Hand-over note after the customer visit

The customer equips central milk-testing laboratories. Staff there carry every farm sample between two instruments. The customer wants one raw milk analyzer: a flow cytometer for the cell count, an infrared module for fat and protein, and a linear autosampler that feeds both. It will take 60 a year, and its own technicians install and service them.

What they need:
- At least 180 samples an hour from a queue of three racks. A rack holds ten vials of 60 mL, 36 mm across and 84 mm high. Full racks weigh 1.5 kg each, 45 N in all.
- Both results from the same vial, matched to the code on it. Cream rises, so the milk must be mixed first.
- At most 15 mL used per sample, and at most 1 % carry-over.
- Milk usually at 40 °C, sometimes at 4 °C from the fridge.
- Milk homogenised at 200 bar before the infrared reading. The parts under that pressure must stand 280 bar, and the infrared cell 20 bar.
- Four hours between refills of the cytometer's liquids.
- Rooms of 18 to 28 °C, with milk and detergent splashes.
- A place 3.2 m long and 1.4 m deep, hoses included. A shelf hangs 1.1 m above the bench, and routine access must fit under it. The front may overhang the bench.
- No more than 160 kg.
- 230 V mains, rated at 520 W.
- A screen with a VESA 100 back, within the operator's reach.
- A hand under the sampling point must feel no more than 25 N. Opening a cabinet must shut off its light source and any high pressure.

We are a small instrument builder. We have no injection moulds or press tools for this job, and our fitters build each analyzer by hand.

**Design reasoning**

**Twenty seconds a vial**

180 an hour leaves 20 s, so I design for 18 s. The infrared side sets the pace, because its pump must flush the last sample out of the whole path. Five strokes of 53 mm, drawn at 35 mm/s and pressed at 45 mm/s, take 5 x (1.51 + 1.18) = 13.5 s. The head goes down and up 100 mm at 120 mm/s in 1.7 s, and the next vial comes up in 0.4 s. That leaves 2.4 s for stirring, valves and ramps.

The main load cases are 280 bar in the pump, 45 N on the track, and a hand under the probes.

**The vial comes to the probes**

Stacked cabinets would save length. But a 394 mm cabinet with its lid raised stands 944 mm high, and on top of another it would reach 1,338 mm, above the shelf. So two 660 mm cabinets stand side by side, 220 mm apart, with the sampling station in the gap and a 2 m track in front.

The probes could travel over standing racks instead. That adds about 1.2 m of milk tube, and at 1.3 mm bore this holds 1.6 mL more, on a path of about 2.6 mL. A belt keeps the tubes short.

Three racks at a friction of 0.25 pull 11 N, which with the belt's own weight is 0.43 N m at the 70 mm drum. A 0.45 N m NEMA 17 motor would have no margin driving directly. Through 20 and 60 teeth it gives 1.35 N m before losses, and I rate the drum at 0.9. Drive shaft and idler run on 608 bearings.

**One dip for both instruments**

One arm carries a stirrer and a pipette, 10 mm apart, into the same vial. A tee behind them divides the milk. Raised, the pipette clears the rim by 22 mm; lowered, it stops about 5 mm above the vial's floor.

The lift is a Tr8 x 8 screw beside a 0.35 N m motor, joined by a toothed belt because the station is too low for both in line. It is rated at 40 N and can peak at 100 N, too much for a hand. So the carriage only rests on the nut, drawn down by two springs of 0.56 N/mm. They give 5 to 9.5 N, and the head weighs about 8 N, so the probes press with 18 N at most. The nut leaves its seat at 13 to 14 N, and a sensor stops the motor.

At 18 N and 120 mm reach, the column's bushes, 45 mm apart, take 48 N each, or 0.13 MPa.

**200 bar from a 6 mm plunger**

At 280 bar a 6 mm plunger carries 28.3 mm² x 28 MPa = 792 N. On a ball screw of 5 mm lead at 90 % efficiency that needs 0.70 N m from a 2 N m NEMA 23 motor. A 10 mm plunger would need 1.94 N m, so it loses.

A pair of 708 angular contact bearings takes the thrust. Two 10 mm rods tie the end blocks together, with 396 N on each M5 end screw, or 28 MPa.

The homogenizer is a ball on a 1 mm seat. Its spring presses with 2.2 N/mm x 7.2 mm = 15.8 N, which is 202 bar. Head and homogenizer are 316 stainless; plunger and seat are zirconia.

Cold milk sets the suction bore. At 1 mL/s and 3 mPa s, 1.3 mm costs 0.43 bar a metre; 1 mm would cost 1.2 bar.

**A thread of cells**

Bought syringe modules, rated at 80 N, meter milk and dye. Sheath liquid at 0.25 mL/s runs through a 0.5 mm channel at 1.3 m/s, Re about 640, so it stays laminar. Milk at 4 µL/s becomes a core 0.045 mm across. The laser's focus and the slit can both be set across the stream from above, with the optics' lids on.

**A dry, warm infrared box**

Milk passes as a 0.05 mm film between two windows. Source and interferometer give off 24 W inside a sealed aluminium box milled from one block. Its sink and fans shed an estimated 4.5 W/K, so the box runs 5.3 K above the air round it and can be held at 38 °C in air of 32 °C.

**Shapes for 60 a year**

Without injection moulds, the cabinets' ends are vacuum formed in ABS with 2.6° of draft, and the painted covers between them are 3 mm aluminium, laser-cut and rolled. Both cabinets share their painted covers, so one form yields 240 lower sides a year. Frames are folded 2 mm steel on 6 mm steel bases.

The rails are extruded. Turned end for end, one section makes both. Blocks, arms and manifolds are milled, and round wet parts turned.

A lid weighs 13.5 N m about its hinges. Their springs take 11 and their friction holds 8, so it doesn't drop when let go.

**Leads, hoses and fitters**

Each cabinet has its own 24 V supply and controller, and an RS-485 bus links them to the computer. The stirrer's leads run inside the column. Supplies and drains pass the rear panels.

Pressure pump, station and conveyor are built as units. The conveyor starts on its rear rail; the endless belt slips over before the front rail closes it. Slotted brackets then join it to the levelled cabinets. For service, four screws free the station's side panel.

**Check against the note**

- 180 an hour: met on paper, at 200, if mixing, valves and ramps fit into the 2.4 s left.
- Three racks: met. The load of 45 N takes 0.43 N m against 0.9. With the first vial at the probes, three racks of 410 mm end 3 mm inside the track's left end. The third goes on once the first vial has moved from the code reader to the probes, 104 mm; before that it would hang up to 100 mm over the end. A 1.6 m track would hold only two there, and the third would have to wait until the first had been sampled. Beyond the probes there is room for only one sampled rack, so each must be lifted off before the next is done.
- Same vial, mixed, code read: met by the layout; mixing to be tested.
- 15 mL: met, 7.5 mL for infrared and 3 mL for cells.
- 1 % carry-over: to be tested; I estimate 0.8 %. If it fails, the path must hold less, as a sixth stroke, even at 180 an hour, would leave only 1.8 s for stirring, valves and ramps.
- Milk at 4 °C: it can be drawn, but warming 0.42 mL/s to 40 °C takes 60 W and the head's heater gives 30, so it reaches the homogenizer at 22 °C at most. A stronger heater or a slower pace must be worked out, then accuracy tested.
- 200 and 280 bar, and 20 bar at the cell: sized for, to be proof-tested. Stress and fatigue where the head's passages cross, at 1,000 strokes an hour, must be worked out first. At 20 bar the milk parts the cell with only 80 mm² x 2 MPa = 160 N.
- Four hours: missed at worst. The dip tube leaves about 0.2 L of the 4 L of sheath. The rest lasts 4.2 h at 0.5 bar, but 3.8 h at the 0.55 bar that the sensor allows. It needs a larger jug or a tighter limit. Dye takes only 1.6 L, at two 1 mL fillings of its syringe per sample.
- 18 to 28 °C: missed. Air inside the cabinet is an estimated 8 K warmer than the room, so the box holds 38 °C only up to about 25 °C. Box and cell must be held at 43 °C instead, as 28 + 8 + 5.3 = 41.3 °C, and the mat's power worked out again. Both rises are estimates and must be measured, with the vent hoods on, before 43 °C is settled.
- Splashes: missed. The covers' seams and the rear vents are not sealed. Folded aluminium hoods, bonded over the vents, keep liquid off the mains parts behind them. They are open below and at the ends, which leaves the air 6,600 mm² against the slots' 2,800. Drip edges must do the same under the seams; where they must run has to be found by splashing a cabinet.
- Space: met with the monitor arm folded, 3.1 m long with the jugs beyond the track's left end, where none has to be lifted over it, about 1.2 m deep, and 0.95 m high with a lid up.
- 160 kg: met, about 141 kg.
- 520 W: not shown yet. The loads come close to it with everything on, before the supplies' losses; at 90 % efficiency they may total only 468 W. So the controllers stagger the heaters that they switch, two coils of 45 W and a tank of 40 W. One at a time these draw 85 W less. That leaves about 435 W, but slows the warm-up and may leave milk from the fridge cooler still. Stronger heaters for the infrared box and cold milk must fit into the 33 W to spare, and the supplies' efficiency must be measured.
- VESA 100 and reach: met, on a swing arm, with the screen 0.3 m behind the track's front.
- 25 N: met on paper, 18 N; the first impact is to be tested.
- Opening a cabinet: to be tested. A switch under each lid cuts the laser, or the infrared source and pressure pump. Milk shut in the pump head could keep some pressure, so the priming valve is normally open and held shut through the lid switch: a raised lid vents the head. The interferometer's reference laser stays on in its closed box; the lid switch must cut it too. In a heater's socket the light source would ignore the lid, and so would the priming valve in another valve's, so neither plug fits any other socket. The interlock must still be tried after any wiring work. The model still lacks the heaters for 43 °C, the drip edges, the reference laser's cut-off, the lift's brake, and the changes for cold milk and four hours of sheath; all of them hold up the release.

Other points stay open. The lift has no brake, so the head may sink when power fails or the stop is pressed; one must be added. The inlet switches are at the rear, out of quick reach, so a stop button on the track's front, beside the probes, cuts the mains to both cabinets, and with it all motors, valves and light sources. The pump's bearing cap may not clamp the outer rings; the locknut preloads the pair and the shoulder takes the pressure stroke. The code reader's tube hangs 79 mm below the bench top, so no drawer can open there; whether the bench has one is a question for the customer.

design.py (build123d, millimetres) builds the pieces and their assembly, and ends with product, the parts list, where each made piece names the folder of its shop programs. Its other words: bodies: what moves as one, the first standing still; joins: how the copies of a body hold; joints: a tree, each at 0 in the pose drawn; after: joints that move first; holds_by: the pair that keeps a setting, or hand, or load; lifts_off: kept on by its weight, or free to be pulled out; stops: copies that meet at the end of a range; couples: gears, screws, belts and cables; springs: their two ends; cables: drawn only; order: each copy with the way it comes from, and how far; show: about six seconds of the product at work; stands: false if it is held, hung or bolted down; mounted: what a wall, door or bench holds; beside: lies by the product; in_place: wound, tied or threaded where it sits; carries: the load of its use; yearly: how many are made in a year; spec: the ratings, loads, sizes and flows of such a product; drives: what moves each axis; tools: tool points with their payload; unit: two parts of one bought reducer or screw. Part 1 of 7:

FILE: design.py
"""Raw milk analyzer: a flow cytometer, an infrared module and a linear autosampler."""

import math
from functools import cache

from build123d import *


UP, DOWN, RIGHT, LEFT, BACK, FRONT = (0, 0, 1), (0, 0, -1), (1, 0, 0), (-1, 0, 0), (0, 1, 0), (0, -1, 0)
TURN_TO = {UP: (0, 0, 0), DOWN: (180, 0, 0), RIGHT: (0, 90, 0), LEFT: (0, -90, 0), BACK: (-90, 0, 0), FRONT: (90, 0, 0)}
PITCH = {2: 0.4, 2.5: 0.45, 3: 0.5, 4: 0.7, 5: 0.8, 6: 1, 8: 1.25, 10: 1, 12: 1.5}  # M10 and M12 are fine threads
CLEAR = {2: 2.4, 2.5: 2.9, 3: 3.4, 4: 4.5, 5: 5.5, 6: 6.6}
CAP_HEAD = {2: 3.8, 2.5: 4.5, 3: 5.5, 4: 7, 5: 8.5}  # ISO 4762
LEAD_IN = 0.5
SEAL_LEAD_ANGLE = 30  # to the axis, where an O-ring enters its bore
BEARINGS = {608: (8, 12.5, 22, 7), 708: (8, 12.5, 22, 7), 625: (5, 8.5, 16, 5)}  # bore, inner ring, outside, width
BEARING_FIT, BUSH_PLAY, RUBBER_GRIP = 0.01, 0.06, 0.3  # M7 seats; rubber stops are this much under their rods
NEMA17, NEMA17_HOLES, NEMA17_PILOT = 42, 31, 22
NEMA23, NEMA23_HOLES, NEMA23_PILOT = 57, 47.14, 38.1
PORT, PORT_GRIP, PORT_FLOOR = 6, 5, 8.5  # M6 flat-bottomed tube port: the fitting's thread, and the floor that its ferrule seals on
PORT_WASHER = (4.8, 1.2, 1)  # a screwed-in valve's nose crushes this PEEK washer on the floor before its shoulder can land
CLINCH = {3: (4.2, 6.3, 1.5), 4: (5.4, 7.9, 2)}  # self-clinching nuts: hole, body, height
NUTS = {3: (5.5, 2.4), 4: (7, 3.2), 8: (13, 4)}  # across flats, height; M8 is thin


def grid(dx, dy, x=0, y=0):
    """The corners of a dx by dy pattern about (x, y); two points if either is 0."""
    return [(x + i, y + j) for i in sorted({-dx / 2, dx / 2}) for j in sorted({-dy / 2, dy / 2})]


def level(points, z):
    """Plan points (x, y) at the height z."""
    return [(x, y, z) for x, y in points]


def upright(points, y):
    """Elevation points (x, z) at the depth y."""
    return [(x, y, z) for x, z in points]


def facing(point, way=UP, spin=0):
    """The place at point whose z axis looks along way."""
    return Pos(*point) * Rot(*TURN_TO[way]) * Rot(0, 0, spin)


def spots(frames, points, way=UP):
    """A place at each point in each frame."""
    return [frame * facing(point, way) for frame in frames for point in points]


def within(frame, points):
    """Where the plan points of a frame lie in the frame's parent."""
    return [tuple((frame * Pos(*point)).position)[:2] for point in points]


BENCH_Z = 79  # the bench top; the conveyor overhangs its edge, and the reader's tube hangs lowest
BENCH = Pos(0, 0, BENCH_Z)

# ---- Cabinets: the origin is on the bench, under the middle ----
CAB_W, CAB_D, CAB_H, CAB_GAP = 660, 610, 394, 220
CYTO, INFRA = Pos(CAB_W / 2, CAB_D / 2, BENCH_Z), Pos(CAB_W * 1.5 + CAB_GAP, CAB_D / 2, BENCH_Z)
CABINETS, HALF_TURN = [CYTO, INFRA], Rot(0, 0, 180)
SIDES = [CYTO, CYTO * HALF_TURN, INFRA, INFRA * HALF_TURN]
SKIRT, WAIST, LID_SEAM, SEAM = 14, 180, 329, 0.8
SEAM_X, FACET = CAB_W / 2 - 32, 24
WAVE = [(6, SKIRT), (-2, 85), (7, 160), (7, 200), (-2, 275), (10, CAB_H)]  # the walls' inset at each height
WAVE_RADII = [300, 250, 250, 180, 27]
CURL, CURL_R = [(26, 0), (4, 28)], 25  # the sides turn in at the bottom
WALL = 3
SIDE_DRAFT = 2.6
OPEN_X, OPEN_TOP, OPEN_R = 253, 295, 12
FOOT_D, FOOT_H, FEET, BASE_T = 28, 20, grid(572, 544), 6
FOOT_PAD, FOOT_STUD = 14, 18  # levelled on the stud, 2 down or 6 up, and locked by a nut
DECK, SILL_Y = FOOT_H + BASE_T, -300
BASE_W, BASE_D = 606, 590
FORMER_X, FORMER_T, GLUE = 291, 10, 0.05
FRAME_Y, FRAME_TOP, SHEET, FLANGE = 260, 322, 2, 24
FLANGE_X = FORMER_X - 14  # the line of screws in the frames' flanges
FRAME_FEET = [(FLANGE_X, y) for y in (-215, 0, 215)]
PANEL_Z, COVER_Y, LOWER_Z, UPPER_Z = (50, 175, 300), (-200, 0, 200), 150, 290  # screws of walls and covers
PANEL_SCREWS = [(x, z) for x in (-FLANGE_X, FLANGE_X) for z in PANEL_Z]
MULLION_T, RIB_T, PANEL_SET = 12, 10, 3
MULLION_FOOT = (0, SILL_Y + 9)  # a screw from under the sill
RIB_X, RIB_Z = (12, 238), (70, 270)
LEGEND_X, LEGEND_Z, LEGEND, LEGEND_HOLES = 135, 240, (170, 30), grid(160, 0) + [(0, 10)]
LEGEND_STANDOFF, LEGEND_PLUG, PCB = 25, (0, -9), 1.6
LID_LEAN = math.degrees(math.atan2(WAVE[5][0] - WAVE[4][0], WAVE[5][1] - WAVE[4][1]))
LID_Y = CAB_D / 2 - WAVE[4][0] - (LID_SEAM - WAVE[4][1]) * math.tan(math.radians(LID_LEAN))
HINGES = [Pos(x, LID_Y, LID_SEAM) * Rot(LID_LEAN - 90, 0, 0) for x in (-230, 230)]
HINGE_AXIS, HINGE_LEAF, HINGE_DX, HINGE_DY, LID_OPEN = 11, 3.5, 70, 19, 90
BEAM_T, BEAM_WEB, BEAM_TAB = 4, 297, 39  # the steel beam that takes the hinges' load to the frame
BEAM_SCREWS = [(x, z) for x in (-FLANGE_X, FLANGE_X) for z in (240, 275)]
BACK_SCREWS = [(x, z) for x, z in PANEL_SCREWS if z < BEAM_WEB]
GRIP_D, GRIP_Y, GRIP_Z = 24, (-235, -200), LID_SEAM + 20  # finger holes in each lid's right end
REED = Pos(FLANGE_X, -150, FRAME_TOP)  # lid interlock
MAGNET_D, MAGNET_T, MAGNET_AHEAD = 10, 5, 8  # its pole faces the reed's front end, so that the field runs along the blades
MAGNET = facing((FORMER_X, REED.position.Y - MAGNET_AHEAD, LID_SEAM + MAGNET_D / 2 + 1), LEFT)
SENSOR_HOLES = grid(0, 18)

# Walls are laid out as seen from the front: (x, height).
PUMP_WALL, REAR_WALL = facing((0, -FRAME_Y, 0), FRONT), facing((0, FRAME_Y + SHEET, 0), FRONT)
INLET, INLET_CUT, INLET_HOLES = (-215, 80), (30, 60), grid(40, 0)  # IEC C14 module
SUPPLY, SUPPLY_SIZE, SUPPLY_HOLES = (-65, 110), (225, 124, 35), grid(150, 50)
QUIET, QUIET_SIZE, QUIET_HOLES = (110, 95), (99, 82, 30), grid(55, 0)
FAN, FAN_HOLES, VENT = (190, 230), grid(82.5, 82.5), (-205, 235)  # 92 mm fan
HOOD_Z, HOOD = 278, (84, 26, 88, 12)  # over both rear vents, between the hinge beam's tabs: width, depth, drop, flange
CONTROLLER, CONTROLLER_SIZE, CONTROLLER_HOLES = (-10, 235), (160, 100), grid(150, 90)
CONTROLLER_PLUGS = {
    "supply": (-67, -22), "prime": (-60, -42), **{f"valve {k + 1}": (-50 + 10 * k, -42) for k in range(4)}, "fan": (-10, -42), "legend": (0, -42),
    "heater": (16, -42), "aux": (34, -42), "light": (50, -42), "lid": (62, -42), "head heater": (71, -14), "cell heater": (71, -4), "box heater": (71, 6),
    "digitizer": (-51, 42), "link": (-36, 42), "bus 1": (-17, 42), "bus 2": (2, 42), "motor": (26, 42), "trip": (46, 42), "limit 1": (60, 42), "limit 2": (70, 26),
}
DIGITIZER, DIGITIZER_SIZE, DIGITIZER_HOLES = (107, 235), (60, 100), grid(50, 90)
DIGITIZER_PLUGS = {"analogue": (-12, -42), "detector": (8, -42), "data": (-9, 42), "optics": (9, 42)}
COUPLERS, COUPLER_CUT, COUPLER_HOLES, COUPLER_X = (115, 160), (64, 18), grid(76, 0), (-21, 0, 21)  # HDMI, USB and network
BOARD_STANDOFF, EARTH, BASE_EARTH = 10, (-215, 140), (-250, 190)
SOCKETS, SOCKET_BODY, SOCKET_CUT, SOCKET_HOLES = [(210, z) for z in (105, 140)], (19.3, 10.7), (20, 11.4), grid(25, 0)  # DE-9, shell size E
JACK_POST, PLUG_EAR = 5, 6
REAR_PORTS, GROMMET_HOLE = [(x, 55) for x in (180, 205, 230)], 8  # two unions and the drain
DRAIN_PORTS, DRAIN_L = grid(9, 9), 28

# ---- Cytometer ----
SYRINGES, SYRINGE_STROKE = [(132, 140), (192, 140)], 30  # the valves' centres
SYRINGE_WINDOW, SYRINGE_HOLES, SYRINGE_DROP = (45, 122), grid(52, 112, 0, -44), 44
SYRINGE_OUT, VALVE_D = 21, 28
VALVE_PORTS = [(20, 60, 120, 160, 200, 340), (60, 120)]  # degrees round each valve
LEDGES, LEDGE_HOLES = [(70, 100), (246, 94)], grid(30, 0)
BAY_GROMMETS = [(87, 191), (87, 160), (87, 125), (160, 207), (160, 188), (69, 272)]
MOUNT_H = 15  # rubber mounts
OPTICS = Pos(-110, 85, DECK + MOUNT_H)
OPTICS_SIZE, OPTICS_WALL, OPTICS_FLOOR, OPTICS_LID = (280, 180, 62), 10, 10, 3
OPTICS_FEET, OPTICS_SCREWS = grid(232, 132), grid(250, 170) + grid(80, 170)
BRIDGE_W, BRIDGE_LAP, BRIDGE_SCREWS = 60, 7, grid(0, 170)  # it stays round the flow cell; a lid laps each edge and comes off alone
BRIDGE_Z = OPTICS_SIZE[2] - OPTICS_LID
BEAM, BARREL_D, BARREL_L, LENS_D = 25, 20, 30, 12.7  # half-inch optics
HOLDER_T, HOLDER_HOLES, SHIM = 12, grid(38, 0), 0.5
MOUNT_W, MOUNT_HOLES, MOUNT_SHIFT, SLIT = 34, grid(46, 0), 1, (0.8, 3)  # laser focus and slit are set across the stream
MOUNT_SCREWS, KEY_HOLE = grid(16, 0), 6  # both are set from above, with the lids on
CELL_Y = -20
FLOW_CELL, CARRIER, CARRIER_H, CARRIER_HOLES = Pos(0, CELL_Y, OPTICS_FLOOR), 30, 58, [(-21, -9), (21, 9)]
CUVETTE_Z, CUVETTE_L, SQUEEZED = 17.2, 22, 1.2  # O-rings of 1.5 cord sit 1.2 high
CHANNEL_D, FUNNEL_D, FUNNEL_ANGLE = 0.5, 5, 30  # the cuvette's own cone carries on from the nozzle's bore and focuses the stream
CUVETTE_W, CUVETTE_PINS = 9.8, [(side * 6.42, 30.8) for side in (-1, 1)]  # two dowels hold its faces square to the beam
GLAND = 0.8  # the depth of the seats that centre them
NOZZLE_Z, NOZZLE_H, NOZZLE_HOLES, STRAIGHTENER_Z = CUVETTE_Z + CUVETTE_L + SQUEEZED, 24, grid(0, 22), 50
NOZZLE_NOSE, SHEATH_IN, NOZZLE_VENT, NOZZLE_THREAD = (7, SQUEEZED - 0.1), 6, 11.6, 9  # the vent is level with the chamber's roof
NEEDLE_HEAD, NEEDLE_BYPASS, NEEDLE_L = (22, 24), 9, 54  # the needle begins just under the bypass, and ends in the cone
NEEDLE_TOP = NEEDLE_BYPASS - 1
# Each holder's y axis points away from the flow cell: focusing lens, power detector, collecting lens, filter.
HOLDERS = [FLOW_CELL * Rot(0, 0, turn) * Pos(0, out, 0) for turn, out in ((0, 32), (180, 32), (90, 34), (90, 66))]
LASER, LASER_HOLES = Pos(72, 30, OPTICS_FLOOR), grid(64, 62)
PMT, PMT_HOLES = Pos(-104, CELL_Y, OPTICS_FLOOR), grid(0, 38)
PREAMP, PREAMP_SIZE, PREAMP_HOLES, PILLAR = Pos(-65, 45, OPTICS_FLOOR), (80, 44), grid(70, 34), 8
PREAMP_PLUGS = {"supply": (0, 15), "multiplier": (-22, -6), "photodiode": (24, -6)}
OPTICS_EXITS, WASTE_EXIT, EXIT_D = [(-65, 45), (100, 45)], (CELL_Y, OPTICS_FLOOR + 18), 16  # a plug passes; a split bung shuts the light out
CYTO_TRAY, INFRA_TRAY = Pos(-10, -135, DECK), Pos(-212, -135, DECK)
TRAY_SIZE, TRAY_T, TRAY_FLOOR = (104, 215), 10, 2
HEATER, HEATER_HOLES = Pos(0, -68, TRAY_T), grid(58, 0)
SPOOL_D, SPOOL_H, SPOOL_FOOT = 40, 70, (70, 6)
MANIFOLD, MANIFOLD_SIZE = Pos(-20, 48, TRAY_T) * Rot(0, 0, 90), (100, 30, 24)
MANIFOLD_HOLES, SOLENOID_X, SOLENOID_HOLES, GALLERY = grid(88, 0, 0, -8), (-32, -16, 0), grid(0, 22), (4, 7)
MIXER, MIXER_HOLES, MIXER_D, MIXER_H, MIXER_IN = Pos(90, -100, DECK), grid(0, 42), 30, 34, 16
SHEATH_PUMP, RINSE_PUMP, SHEATH_HOLES = Pos(195, -50, DECK), Pos(-12, -10, DECK), grid(64, 0)
SHEATH_FILTER, DAMPER, CAN_HOLES = Pos(120, 60, DECK), Pos(205, 60, DECK), grid(0, 60)
CAN_SPARE = (0, 12)  # the filter's vent, and the damper's second outlet
SHEATH_VALVE, REGULATOR, GAUGE, SHEATH_RELIEF = (Pos(x, y, DECK) for x, y in ((215, 128), (140, 128), (140, 180), (68, 180)))

# ---- Infrared module ----
BOX, BOX_SIZE, BOX_WALL, BOX_FLOOR, BOX_LID = Pos(155, -15, DECK + MOUNT_H), (220, 320, 84), 14, 14, 6
BOX_FEET, LID_SCREWS, SINK_SCREWS = grid(160, 260), grid(211, 280) + grid(0, 311), grid(211, 104)
BOX_SCREWS = LID_SCREWS + SINK_SCREWS
# Source and interferometer give off 24 W. Through lid, paste, sink and fans the box sheds 4.5 W/K, so the mat can hold 38 C in air of up to 32 C.
SINK, SINK_SIZE, SINK_BASE, SINK_FINS = Pos(0, 0, BOX_SIZE[2] + BOX_LID), (BOX_SIZE[0], 116, 40), 6, (12, 6, 1.6)  # fins: count, pitch, thickness
SINK_FANS, FAN_MOUNT = [(x, y, SINK_SIZE[2] + 1) for x, y in grid(94, 0)], (10, 12, 4)  # on rubber: diameter, height, thread
GROOVE_IN, GROOVE_W, GROOVE_DEPTH = 11, 2.6, 1.5  # for 2 mm cord
CELL_D, CELL_T, CELL_SCREWS, CELL_DOWELS, DETECTOR_HOLES = 50, 12, grid(27, 27), grid(38, 0), grid(24, 0)
WINDOW, WINDOW_T, CELL_PATH, CELL_FEED = (12, 25), 3, 0.05, 7  # oblong, so that the pocket lines their holes up
CELL_APERTURE, CELL_CHANNEL, CELL_CLAMPS = 3, 5, [(-19, -7), (19, 7)]  # all the light goes through milk
CELL_GASKET, CELL_SQUEEZED = 1.5, 1.2  # behind each window; they fill three quarters of their room
CELL_SHIM = 0.5  # chosen from 0.2 to 0.8, by the measured stack, to squeeze the gaskets by a fifth
CELL_POCKET = 2 * (CELL_SQUEEZED + WINDOW_T) + CELL_PATH - CELL_SHIM
OUTER_Z = CELL_T + CELL_SHIM  # the outer half, from the box's wall
FILM_Z = OUTER_Z - CELL_SQUEEZED - WINDOW_T - CELL_PATH / 2  # the milk
SOURCE_FOCUS, CELL_FOCUS, SOURCE_TIP, MIRROR_FACE = 50.8, 127, 22, 23  # the two mirrors' focal lengths
ENTRY_X, ENTRY_Y, EXIT_Y = -62, 60, -95  # the beam's corners
EXIT_X = CELL_FOCUS - BOX_SIZE[0] / 2 - FILM_Z
SCANNER, SCANNER_HOLES, SCAN = Pos(EXIT_X, ENTRY_Y, BOX_FLOOR), grid(70, 100, 10, 0), 2
# Each holder's y axis points away from the beam: source, collimating mirror, focusing mirror.
IR_HOLDERS = [Pos(x, y, BOX_FLOOR) * Rot(0, 0, turn) for x, y, turn in ((ENTRY_X, ENTRY_Y - SOURCE_FOCUS - SOURCE_TIP, 180), (ENTRY_X - MIRROR_FACE, ENTRY_Y, 90), (EXIT_X, EXIT_Y - MIRROR_FACE, 180))]
TILT_HOLES, TILT_DOWELS, TILT_PLATE, MIRROR_PIN = grid(46, 0), grid(28, 0), 5, 8  # the mirrors' mounts; a pin sets each mirror's roll
DESICCANT, FEEDTHROUGH = Pos(62, -60, BOX_FLOOR), facing((-40, BOX_SIZE[1] / 2, 55), BACK)
FEEDTHROUGH_HOLES, HEATER_MAT = grid(30, 0), (130, 200, 1.5)
IR_CELL = facing((-BOX_SIZE[0] / 2, EXIT_Y, BOX_FLOOR + BEAM), LEFT)
PUMP_X, PUMP_Z = -110, 68
PUMP = Pos(PUMP_X, -FRAME_Y + 2, PUMP_Z)  # the origin is on the plunger's axis, at the head's rear face
HEAD_D, HEAD_L, JACKET_D, JACKET_END = 60, 74, 70, 4
HOMOGENIZER_Z, HOMOGENIZER_D, HOMOGENIZER_L, CHECK_Z, JACKET_HOLES = 18, 24, 42, -6, grid(40, 0)
PUMP_STROKE, PLUNGER_D, PLUNGER_L, PLUNGER_GRIP, BALL_LEAD = 53, 6, 85, 12, 5  # 1.5 mL a stroke
FERRULE_D, FERRULE_NECK, PLUNGER_FLOAT = 8, 5.6, 0.3  # the plunger floats in the ram and follows its guide
BLOCK_W, BLOCK_TOP, FRONT_BLOCK_T, BEARING_BLOCK_T, LANTERN_L = 90, 32, 15, 18, 44
HEAD_SCREWS, HEAD_SINK, BLOCK_FEET, NUT_SCREWS = grid(40, 20), 24, (-22, 22), grid(22.6, 22.6)
SPIGOT_D, GUIDE_L, SEAL_D, SEAL_L, WEEP_Y = 24, 8, 13, 4, 11.5
ROD_D, ROD_X, ROD_SEAT, ROD_SINK, BUSH_D, STOP_L, PUMP_STOP_L = 10, (-33, 33), 6, 5.2, 14, 15, 20
THRUST_CAP, THRUST_SCREWS = (44, 3), grid(24, 24)
RAM_Y, RAM_L, CROSSHEAD_T = FRONT_BLOCK_T + PUMP_STROKE, 70, 32
CROSSHEAD_Y = RAM_Y + RAM_L
NUT_Y = CROSSHEAD_Y + CROSSHEAD_T
BEARING_Y = NUT_Y + PUMP_STOP_L
PUMP_MOTOR_Y, PUMP_MOTOR_L = BEARING_Y + BEARING_BLOCK_T + LANTERN_L, 96
ROD_Y, ROD_L = FRONT_BLOCK_T - ROD_SEAT, BEARING_Y - FRONT_BLOCK_T + 2 * ROD_SEAT
PUMP_FEET = [(x, y) for x in BLOCK_FEET for y in (FRONT_BLOCK_T / 2, BEARING_Y + BEARING_BLOCK_T / 2)]
PUMP_LIMITS = [Pos(0, y, DECK - PUMP_Z) * Rot(0, 0, 90) for y in (NUT_Y - 1, CROSSHEAD_Y - PUMP_STROKE + 1)]
GALLERY_Z, HEAD_HEATER = 58.5, (-20, 0)  # the barrel ends in the cross passage to the valves, 0.5 beyond the plunger's stroke
CHECK_ELBOW = (-14, 0, 18)  # its swivel looks toward the milk valve
SUCTION_BORE = 1.3  # from the probe holder to the pump head, wide enough for cold milk
MILK_VALVE, MILK_VALVE_SIZE, MILK_VALVE_HOLES = (-172, 50), (30, 20, 26), grid(20, 0)  # on the wall beside the head
MILK_PORT_X, MILK_PORT_Z, MILK_COIL = 8, 36, (18, 38)
HEAD_NOSE, NOSE_GLAND, VALVE_GAP = 9.5, 6, 0.5  # each valve's nose bottoms on the steel and shuts its O-ring in
VALVE_Z, VALVE_NOSE = HEAD_L + JACKET_END + VALVE_GAP, JACKET_END + VALVE_GAP + HEAD_NOSE
INSERT_D, INSERT_L, VALVE_FLATS = 4, 4, (22, 8)  # the homogenizer's ceramic seat and its spanner flats
PRIMING_VALVE, SAFETY_VALVE, VALVE_BLOCK_HOLES = Pos(-20, -215, DECK), Pos(-20, -155, DECK), grid(56, 0)
BLOCK_PORT_Y, BLOCK_PORT_Z = -14, 33
SEAT_Z, OUTLET_Z, SPRING_BORE, THREAD_FLOOR, PLUG_L, PLUG_GROOVE = 6, 22.5, 5.2, 29, 9.5, 3  # in the homogenizer, whose outlet sweeps the whole spring chamber
SPRING_D, SPRING_WIRE, SPRING_L, SPRING_FREE = 4.8, 0.7, 14, 21.2  # 2.2 N/mm: 16 N on the 1 mm seat is 200 bar
RESERVOIR, RESERVOIR_HOLES = Pos(-208, 85, DECK), grid(0, 116)
COMPUTER, COMPUTER_HOLES = Pos(-62, 154, DECK), grid(154, 90)
IR_GROMMETS = [(-218, 50), (-190, 120), (-50, 150), (-50, 120), (-172, 108)]

# ---- Conveyor: the origin is on the bench, under the belt's middle at the rails' left end ----
TRACK_X, TRACK_Y = -482, -151  # three racks queue before the probes
CONVEYOR = Pos(TRACK_X, TRACK_Y, BENCH_Z)
RAIL_L, RAIL_BOTTOM, RAIL_TOP, RAIL_IN, RAIL_OUT = 1996, -26, 60, 31, 47
RAIL_WEB, RAIL_FLANGE = RAIL_IN + 8, 6
RAIL_MID, WEB_MID = (RAIL_BOTTOM + RAIL_TOP) / 2, (RAIL_IN + RAIL_WEB) / 2
BELT_TOP, BELT_W, BELT_T, DRUM_D = 56, 58, 2, 70
DRUM_Z, IDLER_X = BELT_TOP - BELT_T - DRUM_D / 2, 38
DRIVE_X = RAIL_L - IDLER_X
FEED_TEETH, GT2, FEED_CENTRES = (20, 60), 2, 139.4
FEED_MOTOR, PULLEY_Y = (DRIVE_X - FEED_CENTRES, DRUM_Z - 2), -40
BED_X, BED_L, BED_H = 82, 1832, 14
SLIDE_T, TRACK_LEAD = 0.5, 1.5  # the tape under the belt, and the chamfers that lead a rack in
BED_SCREWS, TIES = [(x, 46) for x in (150, 560, 980, 1416, 1810)], [(x, -2) for x in (260, 670, 1110, 1740)]
JACK_X, JACK_HOLES, JACK_T, JACK_L = IDLER_X + 22, grid(0, 18), 10, 35
FASCIA_IN, FASCIA_OUT, FASCIA_T, FASCIA_R, FASCIA_LINES = RAIL_IN + TRACK_LEAD, 57, 2, 8, (12, 33)
FASCIA_SCREWS = [(x, -42) for x in (120, 530, 1310, 1610, 1830)]
STOP_AT, STOP_BOX = CONVEYOR * facing((1330, -FASCIA_OUT, 14), FRONT), (70, 70, 50)  # the emergency stop
CAP_T, CAP_SCREWS = 6, [(x, RAIL_MID + z) for x in (10, RAIL_L - 10) for z in (-14, 14)]
GUIDE_PINS, INDEX_X, INDEX_SCREW, END_SENSOR_X = (14, 1570), 1212, -38, RAIL_L - 22
WIRE_D, WIRE_R, WIRE_GRIP = 4, 6, 14
WIRE = [(942, WEB_MID, RAIL_TOP - WIRE_GRIP), (942, WEB_MID, 166), (1022, 24, 142), (1328, 24, 134), (1440, 21, 148), (1440, 21, 170), (1352, WEB_MID, 170), (1352, WEB_MID, RAIL_TOP - WIRE_GRIP)]
BRACKET_X, BRACKET_W, BRACKET_T = (-210, 210), 50, 6
BRACKET_FEET, BRACKET_Z, BRACKET_DX, BRACKET_SLOT = grid(0, 24, 0, -264), 43, (-12, 12), (14, 6.6)
BRACKET_SCREWS = [(cabinet.position.X + x + dx - TRACK_X, BRACKET_Z) for cabinet in CABINETS for x in BRACKET_X for dx in BRACKET_DX]
FOOT_BLOCK, FOOT_BLOCK_T, FOOT_SCREWS = (934, 1018, -FASCIA_OUT, -33), 10, [(x, -42) for x in (942, 1008)]
TUBE_D, TUBE_WALL, TUBE_R, TUBE_START, TUBE_LOW, TUBE_GRIP = 10, 2, 20, (965, -50), 5 - BENCH_Z, 25
POST, POST_W, POST_Z, POST_H = (1082, -117), 19, 14, 120
READER, READER_Z, READER_HOLES = (22, 46, 56), 82, [(-22, 12), (-50, 44)]
POST_HOLES = (76, 104)

# ---- Sampling station: the origin is on the bench, under the column ----
STATION_X, STATION_Y = 721, -31
STATION = Pos(STATION_X, STATION_Y, BENCH_Z)
REACH = STATION_Y - TRACK_Y
STATION_W, STATION_FRONT, STATION_FACET, STATION_R, STATION_TOP = 90, -49, 14, 14, 151
STATION_REAR, PLATE_T, STATION_FOOT, SKIN = 171, 8, 4, 1.5
FLOOR_Z, ROOF_Z = STATION_FOOT + PLATE_T, STATION_TOP - PLATE_T
TONGUE_Y, TONGUE_SCREWS, TONGUE_DOWELS = RAIL_WEB - REACH, (-12, 12), (-24, 24)
SERVICE_Y, POST_BAR, POST_SCREWS = -16, (12, 20), (-5, 5)  # the right side comes off for service from this seam back
STATION_POSTS, REAR_SCREWS = grid(STATION_W - 2 * SKIN - POST_BAR[0], 0, 0, SERVICE_Y), grid(44, 0, 0, STATION_REAR - PLATE_T / 2)
STATION_FEET, SKIN_SCREWS = grid(50, 150, 0, 70), (45, 115)
SKIN_REAR, SKIN_GAP = STATION_REAR - PLATE_T / 2 - 1, 0.3
COLUMN_D, COLUMN_BORE, SLEEVE_D, SLEEVE_TOP, GASKET_T = 25, 20, 40, 203, 2
SLEEVE_BORE, SLEEVE_SCREWS, COLUMN_BUSH_L = 28, grid(24, 24), 15
COLLAR_D, COLLAR_Z, EYE_X, EYE_Z, EYE_Y, EYE_D = 48, 181, 31, 181, -84, 18
EYE_AIM, EYE_WINDOW = -18, (7, 16)  # its beam clears the rim of the vial under the probes and reaches the floor: it reads any level, or a lid
LIFT, LIFT_LEAD, LIFT_CENTRES = 100, 8, 70
SCREW_Y, GUIDE_ROD, HOME = 32, (24, 46), (-21, 72)
LIFT_MOTOR_Y, LIFT_MOTOR_Z, SADDLE_FEET = SCREW_Y + LIFT_CENTRES, 33, grid(72, 0)
CARRIAGE_T, CARRIAGE_Z, CARRIAGE_NOSE, CARRIAGE_REAR = 12, FLOOR_Z + STOP_L + LIFT, 18, 58
# The carriage rests on the lift nut and is drawn down through two springs. If the probes meet a hand or a shut vial they press
# with 14 to 18 N, the head's weight included; the nut leaves its seat, and the contact sensor stops the motor.
NUT_FLANGE, LIFT_NUT_HOLES, NUT_SINK, BREAKAWAY = (36, 20, 3.5), grid(26, 0), 5, 4
SHOULDER_D, SHOULDER_L, CONTACT = 4, 12, (4, CARRIAGE_REAR, 3.5)
BREAK_D, BREAK_WIRE, BREAK_L, BREAK_FREE = 5.5, 0.45, SHOULDER_L - NUT_FLANGE[2], 13  # 0.56 N/mm
ARM_Z, ARM_T, ARM_W, ARM_REAR, ARM_NOSE = 325, 20, 32, 43, 18
COLUMN_GRIP, PIPETTE_X, PROBE_Z = 10, 10, 166
HUB_H, HUB_Y, COLUMN_PIN = 8, (-18, 22), 3  # a dowel at each end of the column sets the arm over the vials
CAP_D, CAP_H, PROBE_HOLDER, PROBE_HOLDER_H, PROBE_SCREWS = 26, 65, (24, 24), 25, [(-4, -8), (11, -8)]
STIR_HOLES, COUPLING_Z, COUPLING_D, SHAFT_D, PIPETTE_D = grid(12.3, 0), 312, 10, 4, 3
STIRRER, TEE = Pos(0, -REACH, 0), (PIPETTE_X, -52)
SAMPLER_WALL = facing((0, STATION_REAR - PLATE_T, 0), FRONT)
SAMPLER_BOARD, SAMPLER_SIZE, SAMPLER_HOLES = (0, 88), (76, 100), grid(66, 90)
SAMPLER_PLUGS = {"supply": (-20, -42), "feed": (-20, -33), "lift": (0, -33), "reader": (0, -42), "index": (20, -42), "end": (20, -33), "head": (20, 42), "contact": (30, 6), "home": (-18, 42), "vial": (0, 42)}
SAMPLER_SOCKET, CABLE_HOLE, VIAL_LEAD = (0, 25), 18, (EYE_X, 120)
LOOM, CLIP_T, CLIP_SCREW = 9, 1, (-9.5, 0)  # the four leads to the track are clipped to the base, 5 under the lowered carriage
LOOM_X, LOOM_BEND, LOOM_TURN = 37.5, 13, -45  # they run along the right wall, and then aslant to the cable hole
LOOM_CLIPS = [Pos(LOOM_X, 24, FLOOR_Z), Pos(LOOM_X, LOOM_BEND, FLOOR_Z) * Rot(0, 0, LOOM_TURN) * Pos(0, -30) * HALF_TURN]
VIALS, VIAL_PITCH, VIAL_D, VIAL_H = 10, 40, 36, 84
RACK_W, RACK_H, RACK_FLOOR, RACK_X, RACK_NOTCH = 48, 50, 4, 1755, 14
RACK_FOOT_W, RACK_FOOT_H, RACK_LEAD = 2 * RAIL_IN - 3, 3.5, 1  # its foot runs between the rails, and drops in from 4 aside
VIAL_X = [(k - (VIALS - 1) / 2) * VIAL_PITCH for k in range(VIALS)]

# ---- Jugs, monitor and keyboard, on the bench ----
JUGS, JUG_W, JUG_SHOULDER, JUG_H, JUG_CAP = [(-600, 408), (-600, 250)], 135, 262, 295, (112, 20)  # clear of the track's left end
JUG_CORNER, JUG_HEEL, JUG_ROUND, JUG_TURNS, COUPLING_TILT, CAP_RIBS = 36, 18, 28, (-20, -90), 25, 60
POLE, POLE_D, POLE_H = (1830, 378), 38, 595
SHOULDER, ELBOW, WRIST, KNUCKLE_D = (1830, 318), (1635, 332), (1863, 169), 44
SHOULDER_Z, ELBOW_Z, MONITOR_Z = 470, 560, 692
MONITOR_SIZE, MONITOR_YAW, MONITOR_TILT, MONITOR_OUT = (410, 305, 26), -15, 4, 45
KEY_TRAY, KEY_TRAY_SIZE = Pos(2085, -10, 240) * Rot(20, 0, 0), (620, 270)


# ---- Features ----
def block(x0, x1, y0, y1, z0, z1, r=0, mode=Mode.ADD):
    """A box between limits, its upright edges rounded by r."""
    with BuildSketch(Plane.XY.offset(z0)) as plan:
        with Locations(((x0 + x1) / 2, (y0 + y1) / 2)):
            RectangleRounded(x1 - x0, y1 - y0, r) if r else Rectangle(x1 - x0, y1 - y0)
    extrude(plan.sketch, z1 - z0, mode=mode)


def slab(w, d, z0, z1, r=0, at=(0, 0), mode=Mode.ADD):
    """A box w by d about a plan point."""
    block(at[0] - w / 2, at[0] + w / 2, at[1] - d / 2, at[1] + d / 2, z0, z1, r, mode)


def rod(d, length, at=(0, 0, 0), way=UP, mode=Mode.ADD):
    with Locations(facing(at, way)):
        Cylinder(d / 2, length, align=(Align.CENTER, Align.CENTER, Align.MIN), mode=mode)


def revolved(steps):
    """The solid about Z whose diameter follows the steps (d, z)."""
    points = [(0, steps[0][1])] * bool(steps[0][0]) + [(d / 2, z) for d, z in steps] + [(0, steps[-1][1])] * bool(steps[-1][0])
    return Solid.revolve(Face(Wire.make_polygon([(r, 0, z) for r, z in points])), 360, Axis.Z)


def turned(*steps):
    """Revolves the outline (d, z), listed from the bottom up."""
    add(revolved(steps))


def chamfered(d, z0, z1, c=LEAD_IN):
    """The steps of a plain round with both ends chamfered."""
    return (d - 2 * c, z0), (d, z0 + c), (d, z1 - c), (d - 2 * c, z1)


def bore(kind, d, depth, way, points, steps, **more):
    """Cuts a hole of the outline steps at each point; kind, d, depth and the rest are its entry in the hole table."""
    cutter = revolved(steps)
    add([(Plane(point, z_dir=way).location * cutter) for point in points], mode=Mode.SUBTRACT)


def point_of(d):
    """The height of a 140 degree drill point."""
    return d / 2 * math.tan(math.radians(20))


def drill(d, depth, way, points, blind=False):
    bore("drill", d, depth, way, points, [(d, 0), (d, depth)] + [(0, depth + point_of(d))] * blind, blind=blind)


def recess(d, depth, way, points):
    """A flat-bottomed counterbore."""
    bore("recess", d, depth, way, points, [(d, 0), (d, depth)], blind=True)


def seal_bore(d, depth, way, points, lead):
    """A flat-bottomed bore for a radial O-ring, whose mouth is wider by the lead-in on each side."""
    slope = lead / math.tan(math.radians(SEAL_LEAD_ANGLE))
    bore("recess", d, depth, way, points, [(d + 2 * lead, 0), (d, slope), (d, depth)], blind=True, lead=lead)


def seat(d, depth, way, points, blind=True, lead=LEAD_IN, flat=False):
    """A reamed or bored H7 seat with its lead-in; a small blind one ends in its drilled pilot, unless it is bored flat."""
    steps = [(d + 2 * lead, 0)] * bool(lead) + [(d, lead), (d, depth)]
    if blind and d <= 12 and not flat:
        steps += [(d - 0.2, depth), (d - 0.2, depth + 0.6), (0, depth + 0.6 + point_of(d - 0.2))]
    bore("seat", d, depth, way, points, steps, blind=blind, lead=lead, flat=flat)


def tap(m, depth, way, points, blind=False, flat=False):
    """A metric thread; a blind one is cut 1.5 pitches past the screw's depth, and drilled 2 pitches further, to a point or flat."""
    core = m - PITCH[m]
    depth += 1.5 * PITCH[m] * blind
    run_out = [(core, depth), (core, depth + 2 * PITCH[m]), (0, depth + 2 * PITCH[m] + point_of(core) * (not flat))]
    bore("tap", m, depth, way, points, [(m, 0), (m, depth)] + run_out * blind, blind=blind, flat=flat)


def countersink(m, depth, way, points):
    """A clearance hole for an ISO 10642 head."""
    mouth = 2.24 * m + 0.04
    bore("countersink", CLEAR[m], depth, way, points, [(mouth, 0), (CLEAR[m], (mouth - CLEAR[m]) / 2), (CLEAR[m], depth)], blind=False, mouth=mouth)


def port(depth, way, points, d=1.5):
    """A flat-bottomed tube port and the passage behind it."""
    tap(PORT, PORT_GRIP, way, points, blind=True, flat=True)
    drill(d, depth - PORT_FLOOR, way, [tuple(Vector(point) + Vector(way) * PORT_FLOOR) for point in points], blind=True)


def parallel(points, radii, by):
    """The filleted line that runs at a distance to the left of another."""
    p = [Vector(q) for q in points]
    n = [Vector(-(b - a).Y, (b - a).X).normalized() for a, b in zip(p, p[1:])]
    moved = [p[0] + n[0] * by, *(q + (a + b) * (by / (1 + a.dot(b))) for q, a, b in zip(p[1:], n, n[1:])), p[-1] + n[-1] * by]
    return moved, [r - math.copysign(1, a.cross(b).Z) * by for r, a, b in zip(radii, n, n[1:])]


def strip(plane, points, radii, t):
    """The section of a bent sheet: it lies t thick to the left of the filleted line."""
    inner, inner_radii = parallel(points, radii, t)
    with BuildSketch(plane) as section:
        with BuildLine():
            FilletPolyline(*points, radius=radii)
            FilletPolyline(*inner, radius=inner_radii)
            Line(points[0], inner[0])
            Line(points[-1], inner[-1])
        make_face()
    return section.sketch


def outline(plane, points, radii):
    """A closed polygon with a radius, or 0, at each corner."""
    with BuildSketch(plane) as shape:
        with BuildLine():
            Polyline(*points, close=True)
        make_face()
        for point, r in zip(points, radii):
            if r:
                fillet(shape.vertices().sort_by_distance(Vector(point))[0], r)
    return shape.sketch


def push(sketch, way, length, mode=Mode.ADD):
    extrude(sketch, length, dir=way, mode=mode)


# ---- Cabinet covers ----
def wave(z0, z1, half=CAB_D / 2):
    """The rear wall's line (y, z) between two heights, and its radii."""
    def inset(z):
        (a, za), (b, zb) = next(pair for pair in zip(WAVE, WAVE[1:]) if z <= pair[1][1])
        return a + (b - a) * (z - za) / (zb - za)
    corners = [(point, r) for point, r in zip(WAVE[1:], WAVE_RADII) if z0 < point[1] < z1]
    points = [(inset(z0), z0), *(point for point, _ in corners), (inset(z1), z1)]
    return [(half - w, z) for w, z in points], [r for _, r in corners]


def cabinet_section(plane, inset, across=False):
    """The cabinet's section from front to back, or across it, set in from the skin."""
    half = CAB_W / 2 if across else CAB_D / 2
    points, radii = wave(0, CAB_H, half)
    if across:
        points, radii = [(half - w, z) for w, z in CURL] + points[1:], [CURL_R] + radii
    radii = radii + WAVE_RADII[-1:]
    points, radii = parallel(points + [(-u, z) for u, z in points[::-1]], radii + radii[::-1], inset)
    return outline(plane, [(p.X, p.Y) for p in points], [0, *radii, 0])


@cache
def side_body(inset):
    """The solid end of the cabinet, with its wave, corner facets and draft."""
    stations = (SEAM_X - 12, CAB_W / 2 + 2)
    lean = math.tan(math.radians(SIDE_DRAFT))
    sections = [cabinet_section(Plane.YZ.offset(x), inset + (x - FORMER_X - FORMER_T) * lean) for x in stations]
    with BuildPart() as end:
        loft([s.face() for s in sections], ruled=True)
        extrude(cabinet_section(Plane.XZ, inset, across=True), CAB_D, both=True, mode=Mode.INTERSECT)
        facets = (CAB_W / 2 + CAB_D / 2 - FACET) * math.sqrt(2) - 2 * inset
        Box(facets, facets, 3 * CAB_H, rotation=(0, 0, 45), mode=Mode.INTERSECT)
    return end.part


def side_cover(z0, z1):
    with BuildPart() as cover:
        add(side_body(0))
        block(SEAM_X + SEAM / 2, CAB_W, -CAB_D, CAB_D, z0, z1, mode=Mode.INTERSECT)
        add(side_body(WALL), mode=Mode.SUBTRACT)
    return cover.part


@cache
def make_lower_side():
    return side_cover(SKIRT, WAIST - SEAM / 2)


@cache
def make_upper_side():
    return side_cover(WAIST + SEAM / 2, LID_SEAM - SEAM / 2)


@cache
def make_lid_end():
    return side_cover(LID_SEAM + SEAM / 2, CAB_H + 1)


@cache
def make_grip_end():
    with BuildPart() as end:
        add(make_lid_end())
        drill(GRIP_D, 14, LEFT, [(CAB_W / 2, y, GRIP_Z) for y in GRIP_Y])
    return end.part


def opening(gap=0):
    """The opening in the front and the rear."""
    with BuildSketch(Plane.XZ) as window:
        Rectangle(2 * (OPEN_X - gap), OPEN_TOP - gap, align=(Align.CENTER, Align.MIN))
        fillet(window.vertices().group_by(Axis.Y)[-1], OPEN_R - gap)
    return window.sketch


def surround(z0, z1, x0, x1):
    """A rolled band of the rear wall, less the opening; turned half round, it fits the front."""
    push(strip(Plane.YZ.offset(x0), *wave(z0, z1), WALL), RIGHT, x1 - x0)
    square = Vector(BACK).rotate(Axis.X, LID_LEAN)  # the lintel is cut square to the sheet
    extrude(Pos(0, CAB_D / 2 - WALL / 2) * opening(), 20, dir=square, both=True, mode=Mode.SUBTRACT)


def hinge_screws(side, deep=0):
    """The screws of the hinges' lower (1) or upper (-1) leaves, at a depth under the skin."""
    return [tuple((hinge * Pos(x, y, -deep)).position) for hinge in HINGES for x, y in grid(HINGE_DX, 0, 0, side * HINGE_DY)]


HINGE_IN = tuple(-Plane(HINGES[0]).z_dir)


SKIN_X = SEAM_X - SEAM / 2


@cache
def make_brow():
    with BuildPart() as brow:
        surround(WAIST + SEAM / 2, LID_SEAM - SEAM / 2, -SKIN_X, SKIN_X)
    return brow.part


@cache
def make_rear_brow():
    with BuildPart() as brow:
        add(make_brow())
        drill(CLEAR[4], WALL, HINGE_IN, hinge_screws(1))
    return brow.part


@cache
def make_left_post():
    with BuildPart() as post:
        surround(SKIRT, WAIST - SEAM / 2, 0, SKIN_X)
    return post.part


@cache
def make_right_post():
    with BuildPart() as post:
        add(make_left_post())
        mirror(about=Plane.YZ, mode=Mode.REPLACE)
    return post.part


@cache
def make_lid_skin():
    rear, _ = wave(LID_SEAM + SEAM / 2, CAB_H)
    with BuildPart() as skin:
        push(strip(Plane.YZ.offset(-SKIN_X), rear + [(-y, z) for y, z in rear[::-1]], WAVE_RADII[-1:] * 2, WALL), RIGHT, 2 * SKIN_X)
        drill(CLINCH[4][0], WALL, HINGE_IN, hinge_screws(-1))
    return skin.part


def former(z0, z1, screws_z=None):
    """A plate behind the upright seam, to which the covers of one band are bonded."""
    with BuildPart() as plate:
        push(cabinet_section(Plane.YZ.offset(FORMER_X), WALL + GLUE), RIGHT, FORMER_T)
        block(0, CAB_W, -CAB_D, CAB_D, z0, z1, mode=Mode.INTERSECT)
        if screws_z:
            with BuildSketch(Plane.YZ.offset(FORMER_X)):
                with Locations(*grid(250, 0, 0, screws_z - 58)):
                    RectangleRounded(220, 70, 15)
            extrude(amount=FORMER_T, mode=Mode.SUBTRACT)
            tap(4, FORMER_T, RIGHT, [(FORMER_X, y, screws_z) for y in COVER_Y])
    return plate.part


@cache
def make_lower_former():
    return former(DECK, WAIST, LOWER_Z)


@cache
def make_upper_former():
    return former(WAIST, LID_SEAM, UPPER_Z)


@cache
def make_lid_former():
    return former(LID_SEAM, CAB_H - WALL - 0.7)


@cache
def make_left_panel():
    points, radii = parallel(*wave(DECK + 0.5, LID_SEAM), PANEL_SET)
    with BuildPart() as panel:
        push(strip(Plane.YZ.offset(MULLION_T / 2 + SEAM / 2), [(p.X, p.Y) for p in points], radii, WALL), RIGHT, OPEN_X)
        push(opening(SEAM), BACK, CAB_D, mode=Mode.INTERSECT)
    return panel.part


def make_right_panel():
    with BuildPart() as panel:
        add(make_left_panel())
        mirror(about=Plane.YZ, mode=Mode.REPLACE)
    return panel.part


def rib(t, inset, foot):
    """An upright that stands on the pump wall and follows the wave."""
    push(cabinet_section(Plane.YZ.offset(-t / 2), inset), RIGHT, t)
    block(-t, t, -CAB_D, -FRAME_Y - SHEET, foot, OPEN_TOP - SEAM, mode=Mode.INTERSECT)
    tap(4, 10, FRONT, [(0, -FRAME_Y - SHEET, z) for z in RIB_Z], blind=True)


@cache
def make_panel_rib():
    with BuildPart() as plate:
        rib(RIB_T, PANEL_SET + WALL + GLUE, DECK + 0.3)
    return plate.part

@cache
def make_mullion():
    with BuildPart() as plate:
        rib(MULLION_T, 0.5, DECK)
        tap(5, 10, UP, level([MULLION_FOOT], DECK), blind=True)
    return plate.part


# ---- Cabinet frame ----
def base_plate():
    w, d, sill = BASE_W / 2, BASE_D / 2, OPEN_X - 2
    push(outline(Plane.XY.offset(FOOT_H), [(-w, d), (-w, -d), (-sill, -d), (-sill, SILL_Y), (sill, SILL_Y), (sill, -d), (w, -d), (w, d)], [4, 4, 1, 2, 2, 1, 4, 4]), UP, BASE_T)
    base_threads(8, FEET)
    base_threads(4, [BASE_EARTH])
    drill(CLEAR[5], BASE_T, DOWN, level([MULLION_FOOT], DECK))
    base_threads(5, FRAME_FEET + within(HALF_TURN, FRAME_FEET) + [p for x in BRACKET_X for p in within(Pos(x, 0), BRACKET_FEET)])


def base_threads(m, points):
    tap(m, BASE_T, DOWN, level(points, DECK))


def tray_screws(tray):
    return within(tray * HEATER, HEATER_HOLES) + within(tray * MANIFOLD, MANIFOLD_HOLES)


def make_cytometer_base():
    with BuildPart() as base:
        base_plate()
        base_threads(5, within(OPTICS, OPTICS_FEET))
        base_threads(4, tray_screws(CYTO_TRAY) + within(MIXER, MIXER_HOLES) + within(SHEATH_PUMP, SHEATH_HOLES))
        base_threads(4, within(SHEATH_FILTER, CAN_HOLES) + within(DAMPER, CAN_HOLES))
        base_threads(4, [p for unit in (SHEATH_VALVE, REGULATOR, GAUGE, SHEATH_RELIEF) for p in within(unit, VALVE_BLOCK_HOLES)])
    return base.part


def make_infrared_base():
    with BuildPart() as base:
        base_plate()
        base_threads(5, within(BOX, BOX_FEET))
        base_threads(4, tray_screws(INFRA_TRAY) + within(RESERVOIR, RESERVOIR_HOLES) + within(COMPUTER, COMPUTER_HOLES) + within(RINSE_PUMP, SHEATH_HOLES))
        base_threads(3, [p for limit in PUMP_LIMITS for p in within(PUMP * limit, SENSOR_HOLES)])
        base_threads(4, within(PRIMING_VALVE, VALVE_BLOCK_HOLES) + within(SAFETY_VALVE, VALVE_BLOCK_HOLES))
        drill(CLEAR[5], BASE_T, DOWN, level(within(PUMP, PUMP_FEET), DECK))
        drill(8, BASE_T, DOWN, level(within(PUMP, [(0, WEEP_Y)]), DECK))
    return base.part


@cache
def make_side_frame():
    tip, relief = FORMER_X - FLANGE, 2 * SHEET + 2
    with BuildPart() as frame:
        section = [(tip, DECK), (FORMER_X, DECK), (FORMER_X, FRAME_TOP), (tip, FRAME_TOP)]
        push(strip(Plane.XZ.offset(FRAME_Y - relief), section, [2 * SHEET] * 2, SHEET), BACK, 2 * (FRAME_Y - relief))
        plan = [(tip, -FRAME_Y), (FORMER_X, -FRAME_Y), (FORMER_X, FRAME_Y), (tip, FRAME_Y)]
        push(strip(Plane.XY.offset(DECK + relief), plan, [2 * SHEET] * 2, SHEET), UP, FRAME_TOP - DECK - 2 * relief)
        with BuildSketch(Plane.YZ.offset(FORMER_X)):
            with Locations(*grid(230, 0, 0, (LOWER_Z + UPPER_Z) / 2)):
                RectangleRounded(180, 80, 15)
        extrude(amount=-SHEET, mode=Mode.SUBTRACT)
        drill(CLEAR[5], SHEET, DOWN, level(FRAME_FEET, DECK + SHEET))
        drill(11, SHEET, DOWN, level(FRAME_FEET, FRAME_TOP))  # for the screws below and their key
        drill(CLEAR[4], SHEET, LEFT, [(FORMER_X, y, z) for y in COVER_Y for z in (LOWER_Z, UPPER_Z)])
        drill(CLINCH[4][0], SHEET, BACK, [(FLANGE_X, -FRAME_Y, z) for z in PANEL_Z])
        drill(CLINCH[4][0], SHEET, FRONT, [(FLANGE_X, FRAME_Y, z) for z in PANEL_Z])
        for y, way in ((-FRAME_Y, BACK), (FRAME_Y, FRONT)):  # either end may be the rear
            drill(CLEAR[5], SHEET, way, upright(BEAM_SCREWS[2:], y))
        drill(CLINCH[3][0], SHEET, DOWN, level(within(REED, SENSOR_HOLES), FRAME_TOP))
    return frame.part


@cache
def make_hinge_beam():
    """Its leg lies behind the rear brow and takes the hinges' screws; a tab at each end is bolted to the frame."""
    lean, half, wall = math.radians(LID_LEAN), FORMER_X - 2, FRAME_Y + SHEET
    leg = [(LID_Y - (z - LID_SEAM) * math.tan(lean) - (WALL + BEAM_T) / math.cos(lean), z) for z in (LID_SEAM - 3, BEAM_WEB)]
    with BuildPart() as beam:
        push(strip(Plane.YZ.offset(-half), [*leg, (wall, BEAM_WEB), (wall, BEAM_SCREWS[0][1] - 10)], [BEAM_T, 2 * BEAM_T], BEAM_T), RIGHT, 2 * half)
        block(BEAM_TAB - half, half - BEAM_TAB, FRAME_Y, wall + 2 * BEAM_T + 2, WAIST, BEAM_WEB, mode=Mode.SUBTRACT)
        tap(4, BEAM_T, HINGE_IN, hinge_screws(1, WALL))
        tap(5, BEAM_T, BACK, upright(BEAM_SCREWS, wall))
    return beam.part


def wall_holes(d, points):
    drill(d, SHEET, DOWN, level(points, SHEET))


def about(centre, points):
    return within(Pos(*centre), points)


def pump_wall(panel_side):
    """The black wall behind the opening, with a roof over the bay; the legend panel is on the left (-1) or right (1)."""
    section = [(DECK + 0.5, 0), (FRAME_TOP, 0), (FRAME_TOP, 30)]
    push(strip(Plane.YZ.offset(1 - FORMER_X), section, [2 * SHEET], SHEET), RIGHT, 2 * FORMER_X - 2)
    wall_holes(CLEAR[4], PANEL_SCREWS + [(panel_side * x, z) for x in (0, *RIB_X) for z in RIB_Z])
    wall_holes(4.2, about((panel_side * LEGEND_X, LEGEND_Z), LEGEND_HOLES))
    wall_holes(GROMMET_HOLE, [legend_grommet(panel_side)])


def legend_grommet(panel_side):
    return panel_side * LEGEND_X, LEGEND_Z + LEGEND_PLUG[1]


def make_cytometer_wall():
    with BuildPart() as wall:
        pump_wall(-1)
        for x, z in SYRINGES:
            slab(*SYRINGE_WINDOW, 0, SHEET, 1, (x, z - SYRINGE_DROP), Mode.SUBTRACT)
            wall_holes(3.2, about((x, z), SYRINGE_HOLES))
        wall_holes(CLEAR[3], [p for ledge in LEDGES for p in about(ledge, LEDGE_HOLES)])
        wall_holes(GROMMET_HOLE, BAY_GROMMETS)
    return wall.part


def make_infrared_wall():
    with BuildPart() as wall:
        pump_wall(1)
        wall_holes(HEAD_D + 2, [(PUMP_X, PUMP_Z)])
        wall_holes(GROMMET_HOLE, IR_GROMMETS)
        wall_holes(CLEAR[3], about(MILK_VALVE, MILK_VALVE_HOLES))
    return wall.part


@cache
def make_rear_panel():
    with BuildPart() as panel:
        with BuildSketch():
            with Locations((0, (DECK + FRAME_TOP) / 2)):
                RectangleRounded(2 * FORMER_X - 2, FRAME_TOP - DECK - 1, 3)
            with Locations(FAN, VENT), GridLocations(0, 8, 1, 9):
                SlotOverall(70, 4.5, mode=Mode.SUBTRACT)
            with Locations(INLET):
                RectangleRounded(*INLET_CUT, 1, mode=Mode.SUBTRACT)
            with Locations(*SOCKETS):
                RectangleRounded(*SOCKET_CUT, 1, mode=Mode.SUBTRACT)
                SlotCenterToCenter(2 * SOCKET_HOLES[1][0], 3.2, mode=Mode.SUBTRACT)
            with Locations(COUPLERS):
                RectangleRounded(*COUPLER_CUT, 1, mode=Mode.SUBTRACT)
        extrude(amount=SHEET)
        wall_holes(CLEAR[4], BACK_SCREWS + about(SUPPLY, SUPPLY_HOLES) + about(FAN, FAN_HOLES) + [EARTH])
        wall_holes(CLEAR[5], BEAM_SCREWS)
        wall_holes(CLEAR[3], about(QUIET, QUIET_HOLES))
        wall_holes(4.2, about(CONTROLLER, CONTROLLER_HOLES) + about(DIGITIZER, DIGITIZER_HOLES))
        wall_holes(GROMMET_HOLE, REAR_PORTS)
        wall_holes(CLINCH[3][0], about(INLET, INLET_HOLES) + about(COUPLERS, COUPLER_HOLES))
    return panel.part


@cache
def make_vent_hood():
    """A sloping roof and a skirt over a rear vent, open below and at both ends."""
    w, out, drop, flange = HOOD
    with BuildPart() as hood:
        section = [(flange, 0), (0, 0), (-6, -out), (-drop, -out)]
        push(strip(Plane.YZ.offset(-w / 2), section, [2 * SHEET, SHEET], SHEET), RIGHT, w)
    return hood.part


@cache
def make_ledge():
    with BuildPart() as ledge:
        slab(48, 12, 0, 16, 2)
        tap(3, 6, UP, level(LEDGE_HOLES, 0), blind=True)
    return ledge.part


@cache
def make_conveyor_bracket():
    """Its tip catches the rail's upper flange while the screws go in; the slots leave each cabinet 4 either way."""
    y, tip = TRACK_Y + RAIL_WEB - CAB_D / 2, RAIL_TOP - RAIL_FLANGE - 0.5
    with BuildPart() as bracket:
        section = [(y, tip), (y, FOOT_H - BRACKET_T), (BRACKET_FEET[1][1] + 12, FOOT_H - BRACKET_T)]
        push(strip(Plane.YZ.offset(-BRACKET_W / 2), section, [2 * BRACKET_T], BRACKET_T), RIGHT, BRACKET_W)
        with BuildSketch(Plane.XZ.offset(-y)) as slots:
            with Locations(*[(x, BRACKET_Z) for x in BRACKET_DX]):
                SlotOverall(*BRACKET_SLOT)
        push(slots.sketch, BACK, BRACKET_T, Mode.SUBTRACT)
        drill(CLEAR[5], BRACKET_T, DOWN, level(BRACKET_FEET, FOOT_H))
    return bracket.part


@cache
def make_drip_tray():
    """A trough under the manifold's ports; heater and manifold stand on its shelf, so no screw passes through the floor."""
    w, d = TRAY_SIZE[0] / 2 - 4, TRAY_SIZE[1] / 2 - 4
    with BuildPart() as tray:
        slab(*TRAY_SIZE, 0, TRAY_T, 6)
        trough = [(-w, -28), (w, -28), (w, d), (-3, d), (-3, -4), (-w, -4)]
        push(outline(Plane.XY.offset(TRAY_FLOOR), trough, [8, 8, 8, 8, 3, 8]), UP, TRAY_T, Mode.SUBTRACT)
        drill(CLEAR[4], TRAY_T, DOWN, level(tray_screws(Pos()), TRAY_T))
    return tray.part
